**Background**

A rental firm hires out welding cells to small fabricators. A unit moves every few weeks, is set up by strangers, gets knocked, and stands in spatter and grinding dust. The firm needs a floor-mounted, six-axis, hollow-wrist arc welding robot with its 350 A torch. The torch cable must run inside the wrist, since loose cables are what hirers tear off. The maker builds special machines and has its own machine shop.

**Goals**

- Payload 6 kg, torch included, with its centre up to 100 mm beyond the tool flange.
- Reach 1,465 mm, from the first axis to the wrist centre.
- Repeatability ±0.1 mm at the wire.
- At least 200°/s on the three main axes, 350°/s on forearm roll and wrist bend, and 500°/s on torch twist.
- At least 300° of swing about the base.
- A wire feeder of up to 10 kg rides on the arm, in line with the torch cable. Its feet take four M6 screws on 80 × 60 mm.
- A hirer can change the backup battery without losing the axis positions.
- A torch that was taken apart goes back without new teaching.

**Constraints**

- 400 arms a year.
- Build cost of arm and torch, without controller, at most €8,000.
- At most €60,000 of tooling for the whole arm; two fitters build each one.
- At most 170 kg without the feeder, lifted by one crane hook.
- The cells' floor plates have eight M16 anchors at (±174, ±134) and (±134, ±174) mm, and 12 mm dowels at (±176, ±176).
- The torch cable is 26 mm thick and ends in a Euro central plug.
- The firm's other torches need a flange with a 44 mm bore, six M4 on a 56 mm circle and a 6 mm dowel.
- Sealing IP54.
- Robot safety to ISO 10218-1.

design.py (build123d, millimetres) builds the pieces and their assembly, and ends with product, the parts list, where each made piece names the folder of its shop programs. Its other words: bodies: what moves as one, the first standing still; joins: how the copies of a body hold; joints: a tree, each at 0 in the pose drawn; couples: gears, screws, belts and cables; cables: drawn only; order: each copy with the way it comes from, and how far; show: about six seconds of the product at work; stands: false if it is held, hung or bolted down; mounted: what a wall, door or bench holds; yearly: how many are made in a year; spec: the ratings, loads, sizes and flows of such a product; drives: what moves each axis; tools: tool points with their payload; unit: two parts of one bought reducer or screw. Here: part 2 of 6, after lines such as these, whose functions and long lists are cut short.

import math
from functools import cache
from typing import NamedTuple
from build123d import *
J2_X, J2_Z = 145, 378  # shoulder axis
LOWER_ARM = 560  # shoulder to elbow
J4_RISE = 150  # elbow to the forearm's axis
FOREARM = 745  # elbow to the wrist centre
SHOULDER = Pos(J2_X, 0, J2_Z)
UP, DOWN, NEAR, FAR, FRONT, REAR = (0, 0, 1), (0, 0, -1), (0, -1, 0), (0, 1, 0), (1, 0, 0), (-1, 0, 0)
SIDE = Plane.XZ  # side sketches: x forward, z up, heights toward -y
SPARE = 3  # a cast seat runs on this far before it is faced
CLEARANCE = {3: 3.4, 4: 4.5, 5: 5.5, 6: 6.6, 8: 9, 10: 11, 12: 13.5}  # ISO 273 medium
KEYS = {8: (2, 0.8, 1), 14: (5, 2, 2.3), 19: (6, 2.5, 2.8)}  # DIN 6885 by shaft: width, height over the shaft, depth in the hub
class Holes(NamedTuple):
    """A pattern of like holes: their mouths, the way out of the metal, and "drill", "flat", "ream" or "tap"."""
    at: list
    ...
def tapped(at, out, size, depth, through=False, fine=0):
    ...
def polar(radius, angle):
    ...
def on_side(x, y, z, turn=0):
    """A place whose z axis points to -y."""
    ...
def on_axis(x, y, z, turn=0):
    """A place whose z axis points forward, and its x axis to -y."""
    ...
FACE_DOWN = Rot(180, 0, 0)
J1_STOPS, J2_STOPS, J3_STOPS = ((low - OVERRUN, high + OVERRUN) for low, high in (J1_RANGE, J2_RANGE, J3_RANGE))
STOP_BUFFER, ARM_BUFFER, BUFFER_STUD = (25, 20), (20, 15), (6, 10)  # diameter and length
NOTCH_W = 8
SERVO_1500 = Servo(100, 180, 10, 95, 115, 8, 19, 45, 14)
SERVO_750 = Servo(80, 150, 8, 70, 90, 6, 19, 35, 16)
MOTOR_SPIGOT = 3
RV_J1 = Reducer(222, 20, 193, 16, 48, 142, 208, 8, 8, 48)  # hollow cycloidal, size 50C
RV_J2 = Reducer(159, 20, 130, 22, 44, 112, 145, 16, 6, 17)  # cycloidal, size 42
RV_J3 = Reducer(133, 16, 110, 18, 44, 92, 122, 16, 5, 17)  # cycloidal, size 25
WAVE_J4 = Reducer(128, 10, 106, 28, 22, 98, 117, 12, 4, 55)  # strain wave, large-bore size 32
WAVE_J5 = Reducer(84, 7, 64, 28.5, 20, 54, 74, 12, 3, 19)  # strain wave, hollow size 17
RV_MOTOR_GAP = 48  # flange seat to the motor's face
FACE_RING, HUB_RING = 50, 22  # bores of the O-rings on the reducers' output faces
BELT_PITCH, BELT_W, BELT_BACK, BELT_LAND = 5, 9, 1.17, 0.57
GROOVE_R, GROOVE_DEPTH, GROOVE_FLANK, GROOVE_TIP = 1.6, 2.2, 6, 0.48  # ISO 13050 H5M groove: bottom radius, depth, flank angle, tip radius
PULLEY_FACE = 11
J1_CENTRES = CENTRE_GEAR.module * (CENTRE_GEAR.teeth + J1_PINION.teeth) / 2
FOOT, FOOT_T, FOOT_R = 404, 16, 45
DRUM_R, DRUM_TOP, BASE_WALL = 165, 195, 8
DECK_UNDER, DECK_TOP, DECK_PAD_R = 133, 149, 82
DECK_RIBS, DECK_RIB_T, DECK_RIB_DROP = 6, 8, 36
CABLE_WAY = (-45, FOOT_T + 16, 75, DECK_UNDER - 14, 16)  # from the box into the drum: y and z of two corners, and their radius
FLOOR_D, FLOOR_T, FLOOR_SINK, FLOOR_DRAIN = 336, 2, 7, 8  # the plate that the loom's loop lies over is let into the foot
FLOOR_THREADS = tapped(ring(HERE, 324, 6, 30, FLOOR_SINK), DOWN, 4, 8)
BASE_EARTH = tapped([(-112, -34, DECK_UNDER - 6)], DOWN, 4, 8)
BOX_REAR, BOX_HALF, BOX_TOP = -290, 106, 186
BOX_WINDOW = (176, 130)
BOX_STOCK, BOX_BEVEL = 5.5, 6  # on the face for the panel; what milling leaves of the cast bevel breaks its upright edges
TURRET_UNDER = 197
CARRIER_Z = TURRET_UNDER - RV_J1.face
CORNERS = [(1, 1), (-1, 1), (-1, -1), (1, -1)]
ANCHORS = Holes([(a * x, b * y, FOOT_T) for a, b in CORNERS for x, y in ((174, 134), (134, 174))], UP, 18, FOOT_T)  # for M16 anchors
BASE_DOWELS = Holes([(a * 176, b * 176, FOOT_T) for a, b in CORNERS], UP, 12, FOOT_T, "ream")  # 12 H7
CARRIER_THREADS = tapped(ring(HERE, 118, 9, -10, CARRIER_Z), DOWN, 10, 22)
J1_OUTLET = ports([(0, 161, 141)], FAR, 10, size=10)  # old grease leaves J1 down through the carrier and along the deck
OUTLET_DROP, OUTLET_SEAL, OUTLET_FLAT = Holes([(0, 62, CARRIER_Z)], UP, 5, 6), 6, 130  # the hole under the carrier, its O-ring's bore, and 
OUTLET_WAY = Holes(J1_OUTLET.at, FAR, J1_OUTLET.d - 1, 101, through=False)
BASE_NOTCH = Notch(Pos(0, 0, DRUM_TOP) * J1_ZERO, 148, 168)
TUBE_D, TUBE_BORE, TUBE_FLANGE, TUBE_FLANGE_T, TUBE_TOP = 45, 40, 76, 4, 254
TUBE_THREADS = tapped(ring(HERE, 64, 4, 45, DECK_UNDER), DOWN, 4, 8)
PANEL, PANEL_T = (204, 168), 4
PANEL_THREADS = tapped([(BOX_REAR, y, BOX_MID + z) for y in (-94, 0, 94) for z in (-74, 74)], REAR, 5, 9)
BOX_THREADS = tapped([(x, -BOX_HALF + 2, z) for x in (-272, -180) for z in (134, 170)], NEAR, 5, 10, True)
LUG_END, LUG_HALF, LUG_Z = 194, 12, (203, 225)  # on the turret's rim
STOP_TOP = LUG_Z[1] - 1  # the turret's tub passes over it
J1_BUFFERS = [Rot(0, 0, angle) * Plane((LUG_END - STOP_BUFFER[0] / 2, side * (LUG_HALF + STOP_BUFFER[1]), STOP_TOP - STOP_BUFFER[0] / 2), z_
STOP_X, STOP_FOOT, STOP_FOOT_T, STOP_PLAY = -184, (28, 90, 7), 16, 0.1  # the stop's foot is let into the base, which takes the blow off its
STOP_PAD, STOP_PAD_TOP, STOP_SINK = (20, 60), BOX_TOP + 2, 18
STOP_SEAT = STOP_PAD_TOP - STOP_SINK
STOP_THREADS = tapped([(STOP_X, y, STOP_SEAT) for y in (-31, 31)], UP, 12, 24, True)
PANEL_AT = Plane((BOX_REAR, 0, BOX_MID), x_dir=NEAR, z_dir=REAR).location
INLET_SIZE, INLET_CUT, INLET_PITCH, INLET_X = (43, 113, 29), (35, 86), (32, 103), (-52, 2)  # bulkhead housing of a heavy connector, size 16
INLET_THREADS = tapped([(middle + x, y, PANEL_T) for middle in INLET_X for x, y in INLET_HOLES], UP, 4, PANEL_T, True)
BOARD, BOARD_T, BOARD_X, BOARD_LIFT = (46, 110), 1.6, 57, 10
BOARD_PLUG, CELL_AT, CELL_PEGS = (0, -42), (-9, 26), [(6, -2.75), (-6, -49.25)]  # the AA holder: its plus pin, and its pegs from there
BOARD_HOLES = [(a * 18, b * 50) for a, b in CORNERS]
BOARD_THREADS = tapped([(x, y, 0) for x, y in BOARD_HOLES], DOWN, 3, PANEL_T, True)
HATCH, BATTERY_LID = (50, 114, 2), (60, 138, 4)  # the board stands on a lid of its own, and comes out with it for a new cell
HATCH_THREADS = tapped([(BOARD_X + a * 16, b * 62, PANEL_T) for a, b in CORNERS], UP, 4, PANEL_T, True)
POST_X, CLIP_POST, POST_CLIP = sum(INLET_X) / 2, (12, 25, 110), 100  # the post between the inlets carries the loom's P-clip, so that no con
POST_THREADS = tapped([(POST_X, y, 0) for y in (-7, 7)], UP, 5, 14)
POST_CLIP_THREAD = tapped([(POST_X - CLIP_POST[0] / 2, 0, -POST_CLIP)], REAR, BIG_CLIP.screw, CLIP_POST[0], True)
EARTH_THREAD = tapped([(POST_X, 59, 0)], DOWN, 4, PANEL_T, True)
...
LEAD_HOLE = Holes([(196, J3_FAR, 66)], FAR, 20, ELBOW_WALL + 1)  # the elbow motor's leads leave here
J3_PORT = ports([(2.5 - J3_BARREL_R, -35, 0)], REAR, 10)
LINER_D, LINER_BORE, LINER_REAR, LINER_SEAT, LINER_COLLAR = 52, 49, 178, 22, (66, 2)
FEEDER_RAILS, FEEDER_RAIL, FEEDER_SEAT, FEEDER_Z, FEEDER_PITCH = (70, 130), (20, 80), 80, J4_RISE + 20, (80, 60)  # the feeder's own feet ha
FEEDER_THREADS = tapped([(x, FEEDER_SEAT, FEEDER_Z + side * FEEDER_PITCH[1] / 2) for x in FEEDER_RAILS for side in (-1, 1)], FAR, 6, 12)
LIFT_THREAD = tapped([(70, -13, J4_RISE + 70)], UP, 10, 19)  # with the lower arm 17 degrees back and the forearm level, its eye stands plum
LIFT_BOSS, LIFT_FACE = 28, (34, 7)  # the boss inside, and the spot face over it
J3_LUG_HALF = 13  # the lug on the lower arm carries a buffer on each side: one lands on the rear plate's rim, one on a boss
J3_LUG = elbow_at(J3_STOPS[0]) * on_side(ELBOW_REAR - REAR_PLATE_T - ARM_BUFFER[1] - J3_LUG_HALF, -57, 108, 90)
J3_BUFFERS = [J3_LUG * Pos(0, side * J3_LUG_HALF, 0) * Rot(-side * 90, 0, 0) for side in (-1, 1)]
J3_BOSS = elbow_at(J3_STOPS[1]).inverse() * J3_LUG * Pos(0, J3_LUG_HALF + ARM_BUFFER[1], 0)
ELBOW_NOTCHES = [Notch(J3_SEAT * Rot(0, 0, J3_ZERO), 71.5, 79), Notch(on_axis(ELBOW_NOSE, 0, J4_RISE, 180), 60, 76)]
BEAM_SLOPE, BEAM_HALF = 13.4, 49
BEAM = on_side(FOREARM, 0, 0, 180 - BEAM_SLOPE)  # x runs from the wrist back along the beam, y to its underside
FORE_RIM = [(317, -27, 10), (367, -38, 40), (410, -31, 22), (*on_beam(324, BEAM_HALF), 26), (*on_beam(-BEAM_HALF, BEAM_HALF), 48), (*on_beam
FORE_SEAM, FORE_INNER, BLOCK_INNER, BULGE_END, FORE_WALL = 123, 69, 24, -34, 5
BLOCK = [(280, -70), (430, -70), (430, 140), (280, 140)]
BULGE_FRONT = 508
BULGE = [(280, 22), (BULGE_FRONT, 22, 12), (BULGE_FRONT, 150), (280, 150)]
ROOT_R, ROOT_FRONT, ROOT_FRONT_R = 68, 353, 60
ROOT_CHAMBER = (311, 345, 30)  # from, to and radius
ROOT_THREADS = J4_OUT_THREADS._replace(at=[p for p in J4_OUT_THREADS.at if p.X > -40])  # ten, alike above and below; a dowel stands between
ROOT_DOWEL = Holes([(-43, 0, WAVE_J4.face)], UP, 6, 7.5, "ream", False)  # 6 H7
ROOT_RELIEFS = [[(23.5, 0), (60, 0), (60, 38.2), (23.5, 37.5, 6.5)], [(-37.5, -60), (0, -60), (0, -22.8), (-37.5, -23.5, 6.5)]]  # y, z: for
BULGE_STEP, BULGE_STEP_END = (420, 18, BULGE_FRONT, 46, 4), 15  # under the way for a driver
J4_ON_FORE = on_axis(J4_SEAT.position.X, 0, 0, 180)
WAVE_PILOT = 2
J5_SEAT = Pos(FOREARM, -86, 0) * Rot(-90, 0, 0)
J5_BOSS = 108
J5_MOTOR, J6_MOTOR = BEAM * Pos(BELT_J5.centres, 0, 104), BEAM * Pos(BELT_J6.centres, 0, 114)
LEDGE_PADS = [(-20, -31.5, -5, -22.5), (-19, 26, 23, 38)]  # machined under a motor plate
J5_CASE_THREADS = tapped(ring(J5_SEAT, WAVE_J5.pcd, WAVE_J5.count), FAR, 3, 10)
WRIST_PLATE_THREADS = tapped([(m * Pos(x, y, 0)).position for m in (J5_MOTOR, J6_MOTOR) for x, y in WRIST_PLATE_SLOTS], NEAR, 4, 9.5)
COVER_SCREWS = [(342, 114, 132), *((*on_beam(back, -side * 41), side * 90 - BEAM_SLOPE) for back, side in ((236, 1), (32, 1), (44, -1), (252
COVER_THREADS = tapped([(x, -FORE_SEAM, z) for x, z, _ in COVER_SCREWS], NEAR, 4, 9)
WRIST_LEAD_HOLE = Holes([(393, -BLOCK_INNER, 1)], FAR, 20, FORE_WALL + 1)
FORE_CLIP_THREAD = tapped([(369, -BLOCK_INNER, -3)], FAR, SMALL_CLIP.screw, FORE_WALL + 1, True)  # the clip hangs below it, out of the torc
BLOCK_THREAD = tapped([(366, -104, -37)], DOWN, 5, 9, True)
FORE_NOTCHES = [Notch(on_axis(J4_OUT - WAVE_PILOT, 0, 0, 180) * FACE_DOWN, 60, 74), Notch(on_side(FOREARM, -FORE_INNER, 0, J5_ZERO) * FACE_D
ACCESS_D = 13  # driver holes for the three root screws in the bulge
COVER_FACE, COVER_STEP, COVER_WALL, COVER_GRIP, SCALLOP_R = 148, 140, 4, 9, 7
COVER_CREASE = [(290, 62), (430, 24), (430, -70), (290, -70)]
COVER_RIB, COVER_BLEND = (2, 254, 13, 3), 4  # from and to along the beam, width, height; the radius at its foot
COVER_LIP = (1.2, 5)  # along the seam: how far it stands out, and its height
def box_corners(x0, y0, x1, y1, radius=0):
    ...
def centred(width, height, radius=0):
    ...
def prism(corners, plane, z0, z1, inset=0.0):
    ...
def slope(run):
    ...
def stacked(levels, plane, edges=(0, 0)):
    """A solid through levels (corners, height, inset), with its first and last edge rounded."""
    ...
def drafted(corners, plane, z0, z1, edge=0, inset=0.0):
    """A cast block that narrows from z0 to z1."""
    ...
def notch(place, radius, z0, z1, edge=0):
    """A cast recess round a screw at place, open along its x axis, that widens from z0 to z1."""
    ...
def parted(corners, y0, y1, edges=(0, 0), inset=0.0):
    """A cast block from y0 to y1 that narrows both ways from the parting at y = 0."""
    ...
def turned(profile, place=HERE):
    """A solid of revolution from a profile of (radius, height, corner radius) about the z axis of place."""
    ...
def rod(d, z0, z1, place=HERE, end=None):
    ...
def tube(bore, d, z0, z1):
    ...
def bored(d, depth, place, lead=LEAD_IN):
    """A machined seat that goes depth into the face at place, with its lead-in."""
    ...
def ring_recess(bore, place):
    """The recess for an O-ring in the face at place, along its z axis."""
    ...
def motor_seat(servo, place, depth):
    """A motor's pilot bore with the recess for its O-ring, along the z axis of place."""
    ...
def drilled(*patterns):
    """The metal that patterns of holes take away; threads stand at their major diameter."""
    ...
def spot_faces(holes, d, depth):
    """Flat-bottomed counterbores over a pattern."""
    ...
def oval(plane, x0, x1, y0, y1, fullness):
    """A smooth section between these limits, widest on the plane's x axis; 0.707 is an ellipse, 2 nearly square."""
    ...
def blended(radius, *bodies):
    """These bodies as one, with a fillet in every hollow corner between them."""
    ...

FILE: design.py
def flank(gear, teeth=None):
    """Points (radius, half angle) up one involute flank, from root to tip."""
    m, z = gear.module, teeth or gear.teeth
    pitch, pressure = m * z / 2, math.radians(20)
    base, root, tip = pitch * math.cos(pressure), pitch - m * (1.25 - gear.shift), pitch + m * (1 + gear.shift)
    half = (math.pi * m / 2 + 2 * gear.shift * m * math.tan(pressure) - gear.backlash) / (2 * pitch) + math.tan(pressure) - pressure
    low = max(base, root)
    points = [(r, half - math.tan(math.acos(base / r)) + math.acos(base / r)) for r in (low, low + 0.4 * (tip - low), tip)]
    return [(root, half)] * (root < base) + points


def toothed(gear, z):
    """The outline of a spur gear, with a tooth on +x."""
    rise, edges, step = flank(gear), [], math.tau / gear.teeth
    for k in range(gear.teeth):
        up, down, following = ([Vector(r * math.cos(n * step + way * a), r * math.sin(n * step + way * a), z) for r, a in rise] for n, way in ((k, -1), (k, 1), (k + 1, -1)))
        edges += [Edge.make_line(*side[:2]) for side in (up, down) if len(side) > 3]
        edges += [Edge.make_three_point_arc(*up[-3:]), Edge.make_line(up[-1], down[-1]), Edge.make_three_point_arc(*down[-3:]), Edge.make_line(down[0], following[0])]
    return Face(Wire(edges))


def tooth_gaps(gear, z0, z1):
    """What the hob takes from a blank."""
    return Solid.extrude(Face(Wire.make_circle(gear.tip + 1, Plane.XY.offset(z0)), [toothed(gear, z0).outer_wire()]), (0, 0, z1 - z0))


def pulley_rim(teeth):
    return teeth * BELT_PITCH / math.tau - BELT_LAND


def pulley_outline(teeth, z):
    """The rim of an HTD 5M pulley, with a groove on +x."""
    rim, flank_angle = pulley_rim(teeth), math.radians(GROOVE_FLANK)
    bottom, across = Vector(rim - GROOVE_DEPTH + GROOVE_R, 0, z), Vector(-math.sin(flank_angle), math.cos(flank_angle))
    corner = GROOVE_FLANK + math.degrees(math.asin((GROOVE_R + GROOVE_TIP - bottom.X * math.sin(flank_angle)) / (rim - GROOVE_TIP)))
    tip, outward = Vector(*polar(rim - GROOVE_TIP, corner), z), Vector(*polar(1, corner))
    half = [bottom + across * GROOVE_R, tip - across * GROOVE_TIP, tip + (outward - across).normalized() * GROOVE_TIP, tip + outward * GROOVE_TIP]
    other, edges, step = [Vector(p.X, -p.Y, z) for p in half], [], 360 / teeth
    tooth = [Edge.make_three_point_arc(other[0], bottom - Vector(GROOVE_R, 0), half[0]), Edge.make_three_point_arc(half[3], Vector(*polar(rim, step / 2), z), other[3].rotate(Axis.Z, step))]
    for side in (half, other):
        tooth += [Edge.make_line(*side[:2]), Edge.make_three_point_arc(*side[1:])]
    for k in range(teeth):
        edges += [edge.rotate(Axis.Z, k * step) for edge in tooth]
    return Wire(edges)


def grooves(teeth):
    """What the cutter takes from a pulley's rim."""
    return Solid.extrude(Face(Wire.make_circle(pulley_rim(teeth) + 1, Plane.XY.offset(-PULLEY_FACE / 2)), [pulley_outline(teeth, -PULLEY_FACE / 2)]), (0, 0, PULLEY_FACE))


def slot(x0, x1, width):
    return box_corners(x0 - width / 2, -width / 2, x1 + width / 2, width / 2, width / 2 - 0.02)


def notched(*notches):
    return [prism(slot(n.start, n.end, NOTCH_W), Plane(n.place), -n.depth, 1) for n in notches]


def buffer_threads(*seats):
    return [tapped([seat.position], tuple(Plane(seat).z_dir), BUFFER_STUD[0], BUFFER_STUD[1] + 1.5) for seat in seats]


# ======== Castings: each has an outer body and a room, from which pattern and core are made as well

@cache
def base_body(stock=0):
    top_r = DRUM_R - slope(DRUM_TOP - FOOT_T)
    well_r = top_r - BASE_WALL
    box_side = [(BOX_REAR - BOX_STOCK, BOX_BEVEL - BOX_HALF), (BOX_REAR - BOX_STOCK + BOX_BEVEL, -BOX_HALF), (-100, -BOX_HALF)]
    with BuildPart() as body:
        add(drafted(centred(FOOT, FOOT, FOOT_R), Plane.XY, FOOT_T, -stock))
        add(turned([(0, FOOT_T), (DRUM_R + 9, FOOT_T), (DRUM_R + 9, FOOT_T + 0.3), (DRUM_R, FOOT_T + 0.5, 8), (top_r, DRUM_TOP + stock), (well_r, DRUM_TOP + stock), (well_r - 2, DECK_TOP, 6),
                    (DECK_PAD_R + 3, DECK_TOP), (DECK_PAD_R - 1.2 * stock, CARRIER_Z + ARM_PILOT + stock), (0, CARRIER_Z + ARM_PILOT + stock)]))
        add(drafted([*box_side, *((x, -y) for x, y in box_side[::-1])], Plane.XY, FOOT_T, BOX_TOP).cut(rod(2 * well_r + 6, 0, DRUM_TOP)))
        add(drafted(box_corners(STOP_X - STOP_PAD[0], -STOP_PAD[1], STOP_X + STOP_PAD[0], STOP_PAD[1], 3), Plane.XY, BOX_TOP - 2, STOP_PAD_TOP + stock))  # pad for the stop
    return body.part


@cache
def base_room(stock=0):
    inner = DRUM_R - BASE_WALL
    with BuildPart() as room:
        add(prism(box_corners(BOX_REAR + 14, -BOX_HALF + 10, -110, BOX_HALF - 10, 6), Plane.XY, FOOT_T + 7, BOX_TOP - 8))
        add(rod(2 * DRUM_R - 2, 0, DRUM_TOP), mode=Mode.SUBTRACT)
        add(prism(box_corners(STOP_X - STOP_PAD[0] - 2, -STOP_PAD[1], -140, STOP_PAD[1], 3), Plane.XY, STOP_SEAT - STOP_THREADS.depth, BOX_TOP), mode=Mode.SUBTRACT)
        add(turned([(0, -30), (inner, -30), (inner - 2, DECK_UNDER + 3, 10), (DECK_PAD_R, DECK_UNDER + 3), (DECK_PAD_R - 3 - stock, DECK_UNDER - stock), (0, DECK_UNDER - stock)]))
        rib = prism([(DECK_PAD_R + 4, DECK_UNDER + 4), (DRUM_R, DECK_UNDER - DECK_RIB_DROP), (DRUM_R, DECK_UNDER + 4)], SIDE, -DECK_RIB_T / 2, DECK_RIB_T / 2)
        add([rib.rotate(Axis.Z, 360 * (k + 0.5) / DECK_RIBS) for k in range(DECK_RIBS)], mode=Mode.SUBTRACT)
        add(prism(box_corners(*CABLE_WAY), Plane.YZ, -180, -130))
        add(rod(20, -stock, 12, Pos(BASE_EARTH.at[0])), mode=Mode.SUBTRACT)  # boss for the earth
        add(prism(box_corners(-10, DECK_PAD_R - 10, 10, DRUM_R), Plane.XY, DECK_UNDER, DECK_TOP), mode=Mode.SUBTRACT)  # round the grease way
        add(prism(centred(*BOX_WINDOW, 12), Plane(PANEL_AT), -20, 36))
    return room.part


DECK_SEALS = [Pos(0, 0, CARRIER_Z) * Rot(180, 0, 0), Pos(0, 0, DECK_UNDER)]  # round the cable tube
OUTLET_SEAT = Pos(OUTLET_DROP.at[0]) * FACE_DOWN
STOP_POCKET = [(x + STOP_X, y, r) for x, y, r in centred(STOP_FOOT[0] + STOP_PLAY, STOP_FOOT[1] + STOP_PLAY, STOP_FOOT[2])]


def make_base():
    with BuildPart() as base:
        add(base_body())
        add(base_room(), mode=Mode.SUBTRACT)
        add(prism(centred(260, 260), Plane(PANEL_AT), 0, 20), mode=Mode.SUBTRACT)  # face for the panel
        add(bored(RV_J1.output, ARM_PILOT, Pos(0, 0, CARRIER_Z + ARM_PILOT)), mode=Mode.SUBTRACT)
        add([rod(TUBE_D, DECK_UNDER, CARRIER_Z), rod(FLOOR_D + 2, 0, FLOOR_SINK)], mode=Mode.SUBTRACT)
        add([*(ring_recess(FACE_RING, place) for place in DECK_SEALS), ring_recess(OUTLET_SEAL, OUTLET_SEAT)], mode=Mode.SUBTRACT)
        add(prism(STOP_POCKET, Plane.XY, STOP_SEAT, STOP_PAD_TOP), mode=Mode.SUBTRACT)
        add(prism(box_corners(-40, J1_OUTLET.at[0][1], 40, DRUM_R), Plane.XY, OUTLET_FLAT, DRUM_TOP), mode=Mode.SUBTRACT)  # flat for the outlet's plug
        add([*notched(BASE_NOTCH), *drilled(OUTLET_WAY)], mode=Mode.SUBTRACT)
        add(drilled(J1_OUTLET, OUTLET_DROP, BASE_EARTH), mode=Mode.SUBTRACT)
        add(drilled(ANCHORS, BASE_DOWELS, FLOOR_THREADS, CARRIER_THREADS.mate(CARRIER_Z - DECK_UNDER), TUBE_THREADS, PANEL_THREADS, BOX_THREADS, STOP_THREADS), mode=Mode.SUBTRACT)
    return base.part


def neck_loft(rows):
    return Solid.make_loft([oval(Plane.XY.offset(z), *row) for z, *row in rows])


@cache
def turret_body(stock=0):
    top, about_j2 = TUB_TOP + 4, SHOULDER * on_side(0, 0, 0)
    near, far, seat = -BARREL_NEAR, -BARREL_FAR - stock, -J2_SEAT.position.Y + stock
    with BuildPart() as body:
        add(turned([(0, TURRET_UNDER - stock), (RIM_R, TURRET_UNDER - stock), (RIM_R, RIM_TOP, 3), (150, RIM_TOP + 3, 12), (132, 246, 20), (0, 252)]))
        add(parted([(TUB_REAR, top, 3), (TUB_REAR, 260, 8), (-164, 225), (30, 225), (30, top)], -TUB_HALF, TUB_HALF, (2, 2)))  # motor tub
        add(parted([(SHELF_REAR, top - 0.4, 5), (SHELF_REAR, 236, 5), (-110, 224), (20, 224), (20, top - 0.4)], SOCKET_AT.position.Y + 6, 100, (4, 4)))
        add(drafted(box_corners(-134, 238, -102, 316, 5), SIDE, 100, -SOCKET_AT.position.Y + stock))  # socket pad
        add(parted([(-80, top + 0.4, 8), (-80, 222, 6), (58, 222, 6), (58, 298, 25), (12, top + 0.4, 30)], GLAND_AT.position.Y + 2, 40, (6, 0)))  # gland boss
        add(rod(GLAND_PLATE + 1.6, -6, stock, GLAND_AT, GLAND_PLATE + 1))
        add(blended(10, neck_loft(NECK_ROWS), turned([(0, far), (BARREL_R - slope(far), far), (BARREL_R, 0), (BARREL_R - slope(near), near), (0, near)], about_j2)))
        add(rod(J2_SPIGOT + 2 * slope(seat - near), near, seat, about_j2, J2_SPIGOT))  # case of the J2 reducer
        add(parted(box_corners(150, LUG_Z[0], LUG_END, LUG_Z[1], 3), -LUG_HALF, LUG_HALF, (2, 2)))  # J1 stop lug
        x, y, z = GREASE_BOSS
        r = GREASE_BOSS_R
        round_end = prism(box_corners(-80, J2_Z + z - r - 0.5, r, J2_Z + z + r + 0.5, r), Plane.YZ, J2_X, J2_X + 120)
        add(parted(box_corners(J2_X + 80, J2_Z + z - r, J2_X + x + SPARE, J2_Z + z + r, 4), BARREL_NEAR - 1, r + 1, (1, 0)) & round_end)  # grease boss
        x, y, z = J1_INLET.at[0]
        add(parted(box_corners(x - 12, RIM_TOP - 6, x + 12, z + 11, 4), -4, y + SPARE, (0, 2)))  # boss for the J1 grease inlet
        for boss, side in zip(J2_BOSSES, (1, -1)):  # bosses for the J2 buffers
            parting = boss.position.Y
            add([drafted(box_corners(x0, 0, 12, side * 24, 1.5), Plane(boss), parting, end, inset=-slope(parting)) for x0, end in ((-10, 11), (-30, parting + near - 1))])
    return body.part


@cache
def turret_rooms(stock=0):
    """Under the rim, and the cable room that runs from the tub up the neck into the barrel."""
    motor_face = J2_MOTOR.position.Y
    with BuildPart() as under:
        add(turned([(0, 170), (RV_J1.body / 2 - stock, 170), (RV_J1.body / 2 - stock, TURRET_UNDER + 18 - stock), (GEAR_ROOM_R, TURRET_UNDER + 18 - stock), (GEAR_ROOM_R, GEAR_ROOM_TOP, 4), (0, GEAR_ROOM_TOP)]))
        add(turned([(130, 170), (157, 170), (157, 219, 6), (130, 219, 6)]))
    with BuildPart() as upper:
        add(prism(box_corners(TUB_REAR + 18, -LID_WINDOW_HALF, LID_FRONT - 8, LID_WINDOW_HALF, 10), Plane.XY, J1_SEAT + 2, TUB_TOP + 30))
        add(prism(box_corners(-40, -LID_WINDOW_HALF + 4, 50, LID_WINDOW_HALF - 4, 10), Plane.XY, TUB_FLOOR, TUB_FLOOR + 40).cut(prism(box_corners(20, -80, 60, -26), Plane.XY, 200, 400), prism(box_corners(20, 30, 60, 80), Plane.XY, 200, 400)))
        add(prism(box_corners(-50, -128, 24, 34, 8), Plane.XY, TUB_FLOOR - 6, TUB_TOP - 14).cut(rod(2 * GEAR_ROOM_R + 20, 200, TUB_FLOOR), prism(box_corners(-60, -58, -40, 40), Plane.XY, 200, J1_SEAT + 2)))
        add(prism([(-128, -108, 8), (-105, -108, 5), (-101, -96), (-40, -96), (-40, -52), (-128, -52)], Plane.XY, TUB_FLOOR + 8, TUB_TOP - 12))
        add(prism(box_corners(-124, 52, 8, 91, 4), Plane.XY, TUB_FLOOR + 8, TUB_TOP - 12))
        add([rod(FLOOR_BOSS, -5, stock, Pos(p)) for p in CLIP_BLOCK_THREADS.at + TURRET_EARTH.at], mode=Mode.SUBTRACT)
        add(rod(26, -28, 0, Pos(EYES[1])), mode=Mode.SUBTRACT)  # boss under the rear eye
        add(rod(GLAND_HOLE, -30, 30, GLAND_AT))
        add(neck_loft([(TUB_FLOOR + 4, 34, 140, -22, 74, 1.0), (290, 42, 154, -16, 74, 1.2), (330, 66, 180, -14, 74, 1.2)]))
        add(rod(2 * J2_ROOM_R, 2 - motor_face, -BARREL_FAR - 30, SHOULDER * on_side(0, 0, 0)).cut(*[rod(18, -BARREL_FAR - stock, -BARREL_FAR + 22, on_side(p.X, 0, p.Z)) for p in HOOD_THREADS.at]))
        add(rod(J2_PAD, -stock, 3, SHOULDER * J2_MOTOR), mode=Mode.SUBTRACT)  # pad for the motor
        add(prism(box_corners(J2_X + J2_PAD / 2 - 8, J2_Z + GREASE_BOSS[2] - 9, J2_X + BARREL_R, J2_Z + GREASE_BOSS[2] + 9), SIDE, -motor_face, 3 - motor_face), mode=Mode.SUBTRACT)  # rib over the grease way
        add(rod(SERVO_1500.pilot - 2 * stock, -RV_MOTOR_GAP - 5, 0, SHOULDER * J2_SEAT))
        add(rod(RV_J2.body - 2 * stock, -RV_J2.depth - 1 + stock, 30, SHOULDER * J2_SEAT))
    return under.part, upper.part


J2_GREASE_WAY = Holes(J2_PORT.at, FRONT, 5, GREASE_BOSS[0] - SERVO_1500.pilot / 2 + 2)
J1_GREASE_WAY, J1_INLET_FACE = Holes(J1_INLET.at, FAR, J1_INLET.d - 1, 74, through=False), spot_faces(J1_INLET, 14, SPARE)


def make_turret():
    x, y, z = J2_PORT.at[0]
    with BuildPart() as turret:
        add(turret_body())
        add(turret_rooms(), mode=Mode.SUBTRACT)
        add(prism(box_corners(-220, -150, LID_FRONT + 1, 110), Plane.XY, TUB_TOP, TUB_TOP + 10), mode=Mode.SUBTRACT)  # face for lid and eyes
        add(prism(centred(104, 104, 10), Plane(J1_MOTOR), 0, -10), mode=Mode.SUBTRACT)
        add(prism(box_corners(y - 20, z - 20, GREASE_BOSS_R + 1, z + 20), Plane.YZ, x, x + 5), mode=Mode.SUBTRACT)
        add([cut for place in (J1_MOTOR, SHOULDER * J2_MOTOR) for cut in motor_seat(SERVO_1500, place, MOTOR_SPIGOT + 1)], mode=Mode.SUBTRACT)
        add(rod(PINION_POCKET, PINION_FLOOR, J1_SEAT, Pos(-J1_CENTRES, 0, 0)), mode=Mode.SUBTRACT)
        add(bored(J1_SEAL[1], J1_SEAL[2] + 0.5, Pos(0, 0, GEAR_ROOM_TOP) * Rot(180, 0, 0)), mode=Mode.SUBTRACT)
        add(rod(TUBE_D + 3, GEAR_ROOM_TOP - 1, TUB_FLOOR), mode=Mode.SUBTRACT)
        add([bored(RV_J1.body, 2, J1_CASE), bored(RV_J2.body, 2, SHOULDER * J2_SEAT)], mode=Mode.SUBTRACT)
        add([rod(SOCKET_HOLE, -18, 0, SOCKET_AT), rod(GLAND_PLATE + 2, 0, 40, GLAND_AT)], mode=Mode.SUBTRACT)
        add(drilled(J1_CASE_THREADS, J1_MOTOR_THREADS, J2_CASE_THREADS, J2_MOTOR_THREADS, HOOD_THREADS, LID_THREADS, EYE_THREADS, PAD_THREADS, J1_INLET, J2_PORT, TURRET_EARTH, DRAINS,
                    SUMP_DRAIN, CLIP_BLOCK_THREADS, *buffer_threads(*J2_BUFFERS), GLAND_THREADS.moved(GLAND_AT), SOCKET_THREADS.moved(SOCKET_AT)), mode=Mode.SUBTRACT)
        add([*drilled(J1_GREASE_WAY, J2_GREASE_WAY, EYE_SEAT), *notched(*TURRET_NOTCHES)], mode=Mode.SUBTRACT)
        add(drilled(J1_INLET_FACE), mode=Mode.SUBTRACT)
    return turret.part


HOOD_LENGTH = HOOD_END - BARREL_FAR
HOOD_AT = SHOULDER * Pos(0, BARREL_FAR, 0) * Rot(-90, 0, 0)
HOOD_HOLES = HOOD_THREADS.mate(HOOD_FOOT).moved(HOOD_AT.inverse())


@cache
def hood_parts():
    """The hood and its room, both running on past the seat."""
    end_r, flutes = HOOD_R - 5, [Rot(0, 0, math.degrees(math.atan2(p.Y, p.X))) * Pos(HOOD_PCD / 2, 0, 0) for p in HOOD_HOLES.at]
    with BuildPart() as hood:
        add(turned([(0, -SPARE), (HOOD_R, -SPARE), (end_r, HOOD_LENGTH, 7), (0, HOOD_LENGTH)]))
        add([notch(f, FLUTE_R, HOOD_FOOT, HOOD_LENGTH + 1) for f in flutes], mode=Mode.SUBTRACT)  # flutes for the screws
    with BuildPart() as room:
        add(turned([(0, -2 * SPARE), (HOOD_R - HOOD_WALL, -2 * SPARE), (end_r - HOOD_WALL, HOOD_LENGTH - HOOD_WALL, 5), (0, HOOD_LENGTH - HOOD_WALL)]))
        add([notch(f, FLUTE_R + HOOD_WALL - 0.6, -2 * SPARE - 1, HOOD_LENGTH) for f in flutes], mode=Mode.SUBTRACT)
    return hood.part, room.part


def make_shoulder_hood():
    body, room = hood_parts()
    with BuildPart() as hood:
        add(body)
        add([room, rod(2 * HOOD_R + 2, -SPARE, 0)], mode=Mode.SUBTRACT)
        add(drilled(HOOD_HOLES), mode=Mode.SUBTRACT)
    return hood.part


def arm_outline(row, inset=0.0, height=None):
    """The lower arm's outline at one height: the two hubs and the flanks between them."""
    z, ra, rb, front, rear = row
    hub = lambda centre, r, angle: Vector(*polar(r - inset, angle)) + Vector(0, centre)
    a0, a1, b0, b1 = hub(0, ra, 176), hub(0, ra, 28), hub(LOWER_ARM, rb, -22), hub(LOWER_ARM, rb, 160)
    edges = [Edge.make_three_point_arc(a0, hub(0, ra, 270), a1),
             Edge.make_spline([a1, *(Vector(x - inset, s) for x, s in zip(front, ARM_FRONT_Z)), b0], [Vector(*polar(1, 118)), Vector(*polar(1, 68))]),
             Edge.make_three_point_arc(b0, hub(LOWER_ARM, rb, 90), b1),
             Edge.make_spline([b1, *(Vector(x + inset, s) for x, s in zip(rear[::-1], ARM_REAR_Z[::-1])), a0], [Vector(*polar(1, 250)), Vector(*polar(1, 272))])]
    return SIDE.offset(z if height is None else height) * Wire(edges)


ABOUT_J2, ABOUT_J3 = on_side(0, 0, 0), on_side(0, 0, LOWER_ARM)

@cache
def arm_body(stock=0):
    wires = [arm_outline(row) for row in ARM_ROWS]
    lofts = [Solid.make_loft(wires[:2], ruled=True), Solid.make_loft(wires[1:5]), Solid.make_loft(wires[4:], ruled=True)]
    faces = [f for loft in lofts for f in loft.faces() if f.bounding_box().size.Y > 1]
    hull = Solid(Shell([*faces, Face(wires[0]), Face(wires[-1])])).fix()
    with BuildPart() as body:
        add(hull)
        add(prism([*ARM_CROWN, (650, 250), (-100, 250)], Plane((0, 0, 0), x_dir=UP, z_dir=FRONT), -150, 150), mode=Mode.SUBTRACT)  # bevels down to the hubs
        add(rod(2 * ARM_ROWS[0][1], ARM_BACK, SKIRT_END - stock, ABOUT_J2, 2 * (ARM_ROWS[0][1] - slope(ARM_BACK - SKIRT_END + stock))))  # skirt over the shoulder reducer
        add([turned([(0, 150), (8.7, 150), (8, CLAMP_SEAT + stock), (0, CLAMP_SEAT + stock)], on_side(p.X, 0, p.Z)) for p in CLAMP_THREADS.at])  # clamp bosses
        add([drafted(centred(CLAMP_SPAN, CLAMP_PAD), Plane(c), ARM_FACE - CLAMP_SEAT - 5, stock) for c in CLAMPS])  # pads under the sleeves
        add(rod(13, -3, stock, ARM_EARTH.seats()[0], 12))  # boss for the earth
        for lug, inner, half in ((J2_LUG, -16, J2_LUG_HALF), (J3_LUG, -22, J3_LUG_HALF)):  # stop lugs
            parting = ARM_PARTING + lug.position.Y
            add(drafted(box_corners(inner, -half, 11, half, 2), Plane(lug), parting, -11, 1, -slope(parting)))
    return body.part


def reducer_rooms(stock=0):
    """Where the two reducers lie in the arm's back."""
    floors = [(about, r, out - ARM_PILOT) for about, r, out in ((ABOUT_J2, SKIRT_R[0], J2_OUT), (ABOUT_J3, SKIRT_R[1], J3_OUT))]
    return [turned([(0, 20), (r, 20), (r, z + 1, 3), (r - 14, z + 1), (r - 15 - stock, z - stock), (0, z - stock)], about) for about, r, z in floors]


@cache
def arm_room():
    rows = ARM_ROWS[1:5]
    heights = [ARM_BACK + ARM_WALL, rows[1][0], rows[2][0] - 2, ARM_FACE - ARM_WALL]
    hollow = Solid.make_loft([arm_outline(row, ARM_WALL + k * 0.6, z) for k, (row, z) in enumerate(zip(rows, heights))])
    mouth = Solid.extrude(Face(arm_outline(ARM_ROWS[3], ARM_WALL + 0.5, DISC_MOAT)), (0, -80, 0)) & prism(ARM_MOUTH, SIDE, 0, 300)
    with BuildPart() as room:
        add(hollow)
        add([rod(2 * SKIRT_R[0] + 13, 0, 300, ABOUT_J2), rod(2 * SKIRT_R[1] + 12, 0, 300, ABOUT_J3)], mode=Mode.SUBTRACT)
        add(prism([(-150, -150), (150, -150), (150, 84), (0, 84), (0, 60), (-150, 60)], SIDE, 0, 300), mode=Mode.SUBTRACT)
        add(prism(box_corners(-150, LOWER_ARM - 40, 150, 700), SIDE, 0, 300), mode=Mode.SUBTRACT)
        add([rod(20, CLAMP_SEAT - 17, 200, on_side(p.X, 0, p.Z)) for p in CLAMP_THREADS.at], mode=Mode.SUBTRACT)
        add(mouth)
        add(turned([(0, 100), (DISC_R + 0.5, 100), (DISC_R, DISC_FACE, 3), (0, DISC_FACE)], ABOUT_J2), mode=Mode.SUBTRACT)  # the shoulder's disc
        add(turned([(0, RECESS_FLOOR), (RECESS_R - 4, RECESS_FLOOR), (RECESS_R - 3, RECESS_FLOOR + 5), (RECESS_R + 4, RECESS_FLOOR + 6, 3), (RECESS_R + 7, 206), (0, 206)], ABOUT_J3))  # the elbow's recess
        add(prism(box_corners(-52, LOWER_ARM - 100, -8, LOWER_ARM - 30, 5), SIDE, RECESS_FLOOR + 8, RECESS_FLOOR + 30))  # core way
        add(rod(CORE_HOLE, 45, 90, on_side(CORE_HOLE_AT[0], 0, CORE_HOLE_AT[1])))
    return room.part


SHOULDER_HOLES = J2_OUT_THREADS.mate(J2_GRIP).moved(J2_ON_ARM)
ELBOW_HOLES = J3_OUT_THREADS.mate(J3_GRIP).moved(J3_ON_ARM)
ARM_SPOT_FACES = [spot_faces(SHOULDER_HOLES, 25, 2), spot_faces(SHOULDER_PORT, 16, 2), spot_faces(ELBOW_HOLES, 21, 1), spot_faces(ELBOW_PORT, 16, 1)]
J3_BUFFER_THREAD = buffer_threads(J3_BUFFERS[0])[0]._replace(depth=2 * J3_LUG_HALF, through=True)


def make_lower_arm():
    with BuildPart() as arm:
        add(arm_body())
        add([arm_room(), *reducer_rooms()], mode=Mode.SUBTRACT)
        for about, unit, out in ((ABOUT_J2, RV_J2, J2_OUT), (ABOUT_J3, RV_J3, J3_OUT)):  # pilots
            add(bored(unit.output, ARM_PILOT, about * Pos(0, 0, out - ARM_PILOT) * Rot(180, 0, 0)), mode=Mode.SUBTRACT)
        add([ring_recess(*seal) for seal in ARM_SEALS], mode=Mode.SUBTRACT)
        add(drilled(*ARM_SPOT_FACES, ARM_VENTS, CLAMP_BORES), mode=Mode.SUBTRACT)
        add(drilled(SHOULDER_HOLES, ELBOW_HOLES, SHOULDER_PORT, ELBOW_PORT, CLAMP_THREADS, ARM_EARTH, J3_BUFFER_THREAD), mode=Mode.SUBTRACT)
        add(notched(*ARM_NOTCHES), mode=Mode.SUBTRACT)
    return arm.part


def elbow_loft(rows, wall=0):
    across = lambda x: Plane((x, 0, J4_RISE), x_dir=UP, z_dir=REAR)
    return Solid.make_loft([oval(across(x), z0 + wall, z1 - wall, y0 + wall, y1 - wall, full) for x, y0, y1, z0, z1, full in rows])


@cache
def elbow_body(stock=0):
    near, far = -J3_SEAT.position.Y + stock, -J3_FAR
    wide = [(x + 44 * (x > 100), z, r) for x, z, r in DOME_RIM]
    with BuildPart() as body:
        add(elbow_loft([(ELBOW_REAR - 2 * SPARE, *ELBOW_ROWS[0][1:]), *ELBOW_ROWS[1:-1], (ELBOW_NOSE + 2 + SPARE, *ELBOW_ROWS[-1][1:])]))
        add(stacked([(wide, 0, -1.6), (wide, 30, -1), (DOME_RIM, DOME_SEAT - 3, 0), (DOME_RIM, DOME_SEAT + stock, 0.1 + slope(stock))], SIDE))  # seat of the dome
        add(turned([(0, far), (J3_BARREL_R - slope(far), far, 4), (J3_BARREL_R, 0), (J3_BARREL_R - slope(near), near), (0, near)], ABOUT_J2))
        add(parted(GUSSET, -38, J3_FAR - 0.5, (5, 5)))
        add(stacked([(WEB, 0, 0), (WEB, 36, 1), (WEB, 60, 7)], SIDE, (0, 5)))
        add(drafted(box_corners(-32, 0, 12, 36, 2), Plane(J3_BOSS), J3_BOSS.position.Y, 11, 1, -slope(J3_BOSS.position.Y)))  # boss for a J3 buffer
        width, length = FEEDER_RAIL
        add([drafted(box_corners(x - width / 2, FEEDER_Z - length / 2, x + width / 2, FEEDER_Z + length / 2, 6), SIDE, -40, -FEEDER_SEAT - SPARE) for x in FEEDER_RAILS])
    return body.part


@cache
def elbow_rooms(stock=0):
    """The J4 room with the gusset under it, and the J3 bores."""
    lug_x = J4_PLATE_X + PLATE_T
    with BuildPart() as j4:
        add(elbow_loft([(ELBOW_REAR + 11, *ELBOW_ROWS[0][1:]), *ELBOW_ROWS[1:3], (J4_SEAT.position.X - WAVE_J4.depth, -71, 71, -71, 71, 1.2)], ELBOW_WALL))
        add(prism(DOME_RIM, SIDE, 20, DOME_SEAT + 30, 16))
        add(prism([(70, 10, 6), (100, -29, 6), (225, 75, 6), (225, 120), (84, 120)], SIDE, ELBOW_WALL - J3_FAR + 1, 31))
        add([prism(box_corners(-58, J4_RISE + z, -28, J4_RISE + z + 40, 4), Plane.YZ, lug_x, lug_x + 14) for z in (39, -79)], mode=Mode.SUBTRACT)  # lugs for the motor plate
        add([prism(box_corners(-57, J4_RISE + z - 4, -29, J4_RISE + z + 4), Plane.YZ, lug_x - stock, lug_x + 1) for z in (-J4_LUG_Z, J4_LUG_Z)], mode=Mode.SUBTRACT)
        (x, y, z), r = LIFT_THREAD.at[0], LIFT_BOSS / 2
        add(prism(box_corners(ELBOW_REAR, y - r, x + r, y + r, 8), Plane.XY, z - 29, z), mode=Mode.SUBTRACT)  # boss under the lifting eye, tied to the rear wall
        add(prism(centred(*REAR_WINDOW), Plane(REAR_AT), -16, 30))
        add(rod(WAVE_J4.body - 2 * stock, -WAVE_J4.depth - 2, 50, J4_SEAT))
    with BuildPart() as j3:
        add(turned([(0, 30), (RV_J3.body / 2 - stock, 30), (RV_J3.body / 2 - stock, -RV_J3.depth - 1 + stock), (SERVO_750.pilot / 2 - stock, -RV_J3.depth - 1 + stock), (SERVO_750.pilot / 2 - stock, -RV_MOTOR_GAP - stock),
                    (J3_POCKET_R, -RV_MOTOR_GAP - stock), (J3_POCKET_R + 2, -135), (0, -135)], J3_SEAT))
    return j4.part, j3.part


J3_PORT_FACE, LIFT_SEAT = spot_faces(J3_PORT, 16, 3), spot_faces(LIFT_THREAD, *LIFT_FACE)
J3_GREASE_WAY = Holes(J3_PORT.at, REAR, 5, J3_BARREL_R - SERVO_750.pilot / 2)


def make_elbow_housing():
    nose = on_axis(ELBOW_NOSE, 0, J4_RISE)
    with BuildPart() as housing:
        add(elbow_body())
        add(elbow_rooms(), mode=Mode.SUBTRACT)
        add([rod(170, 0, 10, nose), prism(box_corners(-80, -78, 80, 84), Plane(REAR_AT), 0, 20)], mode=Mode.SUBTRACT)  # both ends are faced
        add(rod(WAVE_J4.flange + 1, 0, 25, J4_SEAT), mode=Mode.SUBTRACT)
        add([bored(WAVE_J4.body, 2, J4_SEAT), bored(RV_J3.body, 2, J3_SEAT), *motor_seat(SERVO_750, J3_MOTOR, MOTOR_SPIGOT)], mode=Mode.SUBTRACT)
        add(drilled(J3_CASE_THREADS, J3_MOTOR_THREADS, J4_CASE_THREADS, J4_PLATE_THREADS, DOME_THREADS, REAR_THREADS.moved(REAR_AT), LEAD_HOLE, J3_PORT_FACE, J3_PORT), mode=Mode.SUBTRACT)
        add([prism(centred(600, 600), SIDE, -FEEDER_SEAT, -FEEDER_SEAT - 10), *drilled(LIFT_SEAT)], mode=Mode.SUBTRACT)  # the feeder's rails and the eye's seat are faced
        add([*drilled(J3_GREASE_WAY, FEEDER_THREADS, LIFT_THREAD), *notched(*ELBOW_NOTCHES)], mode=Mode.SUBTRACT)
    return housing.part


DOME_HOLES = DOME_THREADS.mate(DOME_GRIP)
DOME_POSTS = [on_side(x, 0, z, turn) for x, z, turn in DOME_SCREWS]
DOME_LEVELS = lambda wall, seat: [(DOME_RIM, seat, wall - slope(DOME_SEAT - seat)), (DOME_RIM, DOME_BAND, wall + 0.5), (DOME_RIM, DOME_TOP - wall, wall * 0.6 + 17)]


@cache
def dome_parts(stock=0):
    """The dome with its snout, and the room in both."""
    r = GLAND_PLATE / 2
    snout = turned([(0, -SNOUT_LENGTH), (r - 6, -SNOUT_LENGTH), (r - 5, -30, 60), (r, 0), (0, 0)], SNOUT) & prism(centred(600, 600), SIDE, DOME_BAND - 4, 300)
    with BuildPart() as dome:
        add(blended(14, stacked(DOME_LEVELS(0, DOME_SEAT), SIDE, (0, 20)), snout))
        add(turned([(0, -14), (r - 4, -14), (r + 0.5, -8, 4), (r + 0.5, stock), (0, stock)], SNOUT))  # collar
        add([notch(p, 5.5, DOME_SEAT + DOME_GRIP, DOME_TOP + 1) for p in DOME_POSTS], mode=Mode.SUBTRACT)  # recesses for the screws
        if stock:
            add(drafted(DOME_RIM, SIDE, DOME_SEAT - stock, DOME_SEAT, inset=-slope(stock)))
    (rear, low, _), top = DOME_RIM[0], DOME_RIM[2][1]
    ledge = [(rear, SPARE - DOME_SEAT), (DOME_LEDGE, SPARE - DOME_SEAT), (DOME_LEDGE, -DOME_SEAT - DOME_LEDGE_T, 3), (rear, -DOME_BAND)]
    with BuildPart() as room:
        add(stacked(DOME_LEVELS(DOME_WALL, DOME_SEAT - 20), SIDE, (0, 15)))
        add(prism(ledge, Plane.XY, low, top), mode=Mode.SUBTRACT)
        add([notch(p, 9, DOME_SEAT - SPARE, DOME_TOP) for p in DOME_POSTS], mode=Mode.SUBTRACT)
        add(rod(GLAND_HOLE, -SNOUT_LENGTH, 25, SNOUT))
    return dome.part, room.part


def make_elbow_dome():
    dome, room = dome_parts()
    with BuildPart() as cover:
        add(dome)
        add(room, mode=Mode.SUBTRACT)
        add(drilled(DOME_HOLES, GLAND_THREADS.moved(SNOUT)), mode=Mode.SUBTRACT)
    return cover.part


@cache
def forearm_parts(stock=0):
    """Beam, root block and motor bulge as one body, and the root drum."""
    steps = blended(10, prism(box_corners(250, -100, 850, 200), SIDE, FORE_INNER, FORE_SEAM + 10), drafted(BLOCK, SIDE, FORE_INNER, BLOCK_INNER), drafted(BULGE, SIDE, FORE_INNER, BULGE_END, 8))
    hull = stacked([(FORE_RIM, FORE_SEAM + stock, -slope(stock)), (FORE_RIM, BULGE_END - 5, slope(FORE_SEAM - BULGE_END + 5))], SIDE)
    rear = J4_OUT - WAVE_PILOT - stock
    drum = turned([(0, rear), (ROOT_R, rear), (ROOT_R, rear + stock + 8, 20), (ROOT_FRONT_R, ROOT_FRONT, 3), (0, ROOT_FRONT)], on_axis(0, 0, 0))
    with BuildPart() as beam:
        add(hull & steps)
        add(drafted(box_corners(*BULGE_STEP), SIDE, FORE_INNER, BULGE_STEP_END, 3))
        add([prism(corners, Plane.YZ, ROOT_FRONT, BULGE_FRONT + 1) for corners in ROOT_RELIEFS], mode=Mode.SUBTRACT)
    return beam.part, drum


@cache
def forearm_room(stock=0):
    """The belt and motor room under the side cover."""
    with BuildPart() as steps:
        add(prism(box_corners(250, -100, 850, 200), SIDE, FORE_INNER + FORE_WALL, FORE_SEAM + 40))
        add(prism(BLOCK, SIDE, FORE_INNER + FORE_WALL, BLOCK_INNER + FORE_WALL, FORE_WALL + 1))
        add(prism(BULGE, SIDE, FORE_INNER + FORE_WALL, BULGE_END + FORE_WALL, FORE_WALL + 2))
    with BuildPart() as room:
        add(stacked([(FORE_RIM, FORE_SEAM + 25, FORE_WALL + 0.5), (FORE_RIM, BULGE_END, FORE_WALL + slope(FORE_SEAM - BULGE_END))], SIDE) & steps.part)
        add(rod(2 * ROOT_FRONT_R - 6, 280, ROOT_FRONT, on_axis(0, 0, 0)), mode=Mode.SUBTRACT)
        add([prism(corners, Plane.YZ, ROOT_FRONT - FORE_WALL, BULGE_FRONT, -FORE_WALL) for corners in ROOT_RELIEFS], mode=Mode.SUBTRACT)
        reach = BULGE_FRONT - ROOT_FRONT - FORE_WALL - 2
        for seat in (seat for seat in ROOT_HOLES.seats() if seat.position.Z > 0 and seat.position.Y < -BLOCK_INNER):  # way for a screw and its driver, and room for the plug's barb
            add([rod(ACCESS_D, 0, reach, seat), rod(ACCESS_D + 2, reach - 5, reach, seat)])
        add(rod(2 * BEAM_HALF + 2, FORE_INNER, J5_BOSS, on_side(FOREARM, 0, 0)), mode=Mode.SUBTRACT)  # seat of the J5 reducer
        add([rod(13, FORE_INNER, FORE_SEAM + stock, on_side(p[0], 0, p[2])) for p in COVER_THREADS.at], mode=Mode.SUBTRACT)
        for motor in (J5_MOTOR, J6_MOTOR):  # ledges for the motor plates
            add([prism(c, Plane(motor), -17, 0) for c in (box_corners(-21, -53, -4, -22, 3), box_corners(-34, 25, 29, 53, 3))], mode=Mode.SUBTRACT)
            add([prism(box_corners(*pad, 4), Plane(motor), -1, stock) for pad in LEDGE_PADS], mode=Mode.SUBTRACT)
        add(rod(WAVE_J5.body - 2 * stock, 45, J5_BOSS + 5, on_side(FOREARM, 0, 0)))
        way, (start, end, wide) = LINER_BORE / 2 - stock, ROOT_CHAMBER
        add(turned([(0, 270), (way, 270), (way, start), (wide, start, 5), (wide, end, 5), (way, end), (way, ROOT_FRONT + 1), (0, ROOT_FRONT + 1)], on_axis(0, 0, 0)))  # the torch cable's way through the root
    return room.part


ROOT_HOLES = ROOT_THREADS.mate(ROOT_FRONT - J4_OUT).moved(J4_ON_FORE)
ACCESS_HOLES = Holes([(BULGE_FRONT - slope(FORE_INNER + p.Y - ACCESS_D / 2), p.Y, p.Z) for p in ROOT_HOLES.at if p.Z > 30 and p.Y < 20], FRONT, ACCESS_D, 12)
FORE_DOWEL = ROOT_DOWEL.moved(J4_ON_FORE)._replace(out=REAR)


def make_forearm():
    root = on_axis(J4_OUT - WAVE_PILOT, 0, 0) * Rot(180, 0, 0)
    with BuildPart() as forearm:
        add(forearm_parts())
        add(forearm_room(), mode=Mode.SUBTRACT)
        add(bored(WAVE_J4.output, WAVE_PILOT, root), mode=Mode.SUBTRACT)
        add(rod(LINER_COLLAR[0] + 0.4, 0, LINER_COLLAR[1], on_axis(J4_OUT, 0, 0)), mode=Mode.SUBTRACT)  # the liner's collar is shut in here
        add(bored(LINER_D, LINER_SEAT - LINER_COLLAR[1], root * Pos(0, 0, -WAVE_PILOT - LINER_COLLAR[1])), mode=Mode.SUBTRACT)
        add([rod(WAVE_J5.flange + 1, 0, 25, J5_SEAT), bored(WAVE_J5.body, 2, J5_SEAT)], mode=Mode.SUBTRACT)
        add(drilled(ROOT_HOLES, ACCESS_HOLES, J5_CASE_THREADS, WRIST_PLATE_THREADS, COVER_THREADS, WRIST_LEAD_HOLE, FORE_DOWEL, FORE_CLIP_THREAD, BLOCK_THREAD), mode=Mode.SUBTRACT)
        add(notched(*FORE_NOTCHES), mode=Mode.SUBTRACT)
    return forearm.part


COVER_HOLES = COVER_THREADS.mate(COVER_GRIP)


@cache
def cover_parts():
    """The cover and its room, both running on past the seat."""
    seat, posts = FORE_SEAM - SPARE, [on_side(x, 0, z, turn) for x, z, turn in COVER_SCREWS]
    start, end, width, height = COVER_RIB
    rib = box_corners(start, -width / 2, end, width / 2, width / 2 - 0.2)
    step = lambda wall: stacked([(COVER_CREASE, COVER_STEP - wall, -wall * 0.4), (COVER_CREASE, COVER_FACE + 1 - wall, -wall * 0.4 - 12)], SIDE)
    with BuildPart() as cover:
        add(drafted(FORE_RIM, SIDE, seat, COVER_FACE, 8, -slope(SPARE)))
        add(drafted(FORE_RIM, SIDE, seat, FORE_SEAM + COVER_LIP[1], 1, -COVER_LIP[0]))  # lip
        add(step(0), mode=Mode.SUBTRACT)
        add(stacked([(rib, COVER_FACE - 1, 0), (rib, COVER_FACE + height, 3)], Plane(BEAM), (0, 2)))  # long rib
        fillet(cover.faces().filter_by_position(Axis.Y, -COVER_FACE - 0.01, -COVER_FACE + 0.01).sort_by(SortBy.AREA)[-1].inner_wires()[0].edges(), COVER_BLEND)
        add([notch(p, SCALLOP_R, FORE_SEAM + COVER_GRIP, COVER_FACE + 1, 2) for p in posts], mode=Mode.SUBTRACT)  # scallops
    with BuildPart() as room:
        add(drafted(FORE_RIM, SIDE, seat - SPARE, COVER_FACE - COVER_WALL, 4, COVER_WALL))
        add(step(COVER_WALL), mode=Mode.SUBTRACT)
        add([notch(p, SCALLOP_R + COVER_WALL - 0.5, seat - SPARE - 1, COVER_FACE) for p in posts], mode=Mode.SUBTRACT)
    return cover.part, room.part


def make_side_cover():
    body, room = cover_parts()
    with BuildPart() as cover:
        add(body)
        add([room, prism(FORE_RIM, SIDE, FORE_SEAM - SPARE, FORE_SEAM, -2)], mode=Mode.SUBTRACT)
        add(drilled(COVER_HOLES), mode=Mode.SUBTRACT)
    return cover.part


# ======== Turned, milled and laser-cut pieces

def slots(points, size, length):
    """Slots along x for screws of that size."""
    return [prism(box_corners(x - (length + CLEARANCE[size]) / 2, y - CLEARANCE[size] / 2, x + (length + CLEARANCE[size]) / 2, y + CLEARANCE[size] / 2, CLEARANCE[size] / 2 - 0.05), Plane.XY, -1, 10) for x, y in points]


def through(points, d, t):
    return Holes([(x, y, t) for x, y, *_ in map(tuple, points)], UP, d, t)


def relief(root, z0, z1):
    """A turned groove."""
    return turned(tube(root, root + 20, z0, z1))


def seal_lead(d, lead, end):
    """Two corners of a turned profile: the taper by which a land, ending at that height, enters its lip seal."""
    return (d / 2, end - lead[1]), (lead[0] / 2, end, 0)


def keyway(shaft, z0, z1):
    """A hub's keyway, on +x."""
    width, _, depth = KEYS[shaft]
    return prism(box_corners(0, -width / 2 - 0.01, shaft / 2 + depth, width / 2 + 0.01), Plane.XY, z0, z1)


KEY_LENGTH, KEY_PRESS = 10, 0.02  # the keys in the wrist's two shafts, tight in P9 seats


def key_at(z):
    """Where a key lies in an 8 mm shaft: on +x, with its middle at z."""
    width, proud, _ = KEYS[8]
    return Plane((4 + proud - width, 0, z), x_dir=UP, z_dir=FRONT).location


def make_shaft_key(less=0):  # bought; its seat is the same shape, a little less
    width = KEYS[8][0]
    with BuildPart() as key:
        with BuildSketch():
            SlotOverall(KEY_LENGTH, width - less)
        extrude(amount=width)
    return key.part


PANEL_HOLES = through(PANEL_THREADS.moved(PANEL_AT.inverse()).at, CLEARANCE[5], PANEL_T)


def make_connector_panel():
    with BuildPart() as panel:
        add(prism(centred(*PANEL, 4), Plane.XY, 0, PANEL_T))
        with BuildSketch():
            with Locations(*[(x, 0) for x in INLET_X]):
                RectangleRounded(*INLET_CUT, 3)
            with Locations((BOARD_X, 0)):
                RectangleRounded(*HATCH)
        extrude(amount=PANEL_T, mode=Mode.SUBTRACT)
        add(drilled(PANEL_HOLES, INLET_THREADS, HATCH_THREADS, POST_THREADS.mate(PANEL_T), EARTH_THREAD), mode=Mode.SUBTRACT)
    return panel.part


ON_HATCH = Pos(BOARD_X, 0, PANEL_T)


def make_battery_lid():
    with BuildPart() as lid:
        with BuildSketch():
            RectangleRounded(*BATTERY_LID)
        extrude(amount=PANEL_T)
        add(drilled(HATCH_THREADS.mate(PANEL_T).moved(ON_HATCH.inverse()), BOARD_THREADS), mode=Mode.SUBTRACT)
    return lid.part


LID_LABEL, LABEL_T = (48, 80, 3), 0.5  # between the screws of lid and board


def make_lid_label():  # tells the hirer to press the emergency stop first
    with BuildPart() as label:
        with BuildSketch():
            RectangleRounded(*LID_LABEL)
        extrude(amount=LABEL_T)
    return label.part


def make_clip_post():
    with BuildPart() as post:
        with BuildSketch(), Locations((POST_X, 0)):
            Rectangle(*CLIP_POST[:2])
        extrude(amount=-CLIP_POST[2])
        add(drilled(POST_THREADS, POST_CLIP_THREAD), mode=Mode.SUBTRACT)
    return post.part


def make_floor_plate():
    with BuildPart() as plate:
        with BuildSketch():
            Circle(FLOOR_D / 2)
            Circle(FLOOR_DRAIN / 2, mode=Mode.SUBTRACT)
        extrude(amount=FLOOR_T)
        add(drilled(through(FLOOR_THREADS.at, CLEARANCE[4], FLOOR_T)), mode=Mode.SUBTRACT)
    return plate.part

def make_battery_board():
    with BuildPart() as board:
        with BuildSketch():
            Rectangle(*BOARD)
            with Locations(*BOARD_HOLES):
                Circle(1.6, mode=Mode.SUBTRACT)
            with Locations(CELL_AT), Locations(*CELL_PEGS):
                Circle(1.3, mode=Mode.SUBTRACT)
        extrude(amount=BOARD_T)
    return board.part


STOP_AT = Pos(STOP_X, 0, STOP_SEAT)
STOP_HOLES = STOP_THREADS.mate(STOP_FOOT_T).moved(STOP_AT.inverse())
STOP_BUFFER_THREADS = buffer_threads(*(STOP_AT.inverse() * seat for seat in J1_BUFFERS))
STOP_POST = [(a * STOP_FOOT[0] / 2, b * (J1_BUFFERS[1].position.Y + (a * STOP_FOOT[0] / 2 + STOP_X - J1_BUFFERS[1].position.X) * math.tan(math.radians(J1_STOPS[1]))), 1) for a, b in CORNERS]  # each side is square to the turret's lug


def make_stop_block():
    with BuildPart() as block:
        with BuildSketch():
            RectangleRounded(*STOP_FOOT)
        extrude(amount=STOP_FOOT_T)
        add(prism(STOP_POST, Plane.XY, STOP_FOOT_T, STOP_TOP - STOP_SEAT))
        add(drilled(STOP_HOLES, *STOP_BUFFER_THREADS), mode=Mode.SUBTRACT)
    return block.part


CLIP_BLOCK_HOLES = CLIP_BLOCK_THREADS.mate(CLIP_BLOCK_T).moved(Pos(0, 0, -FLOOR_BOSS_TOP))
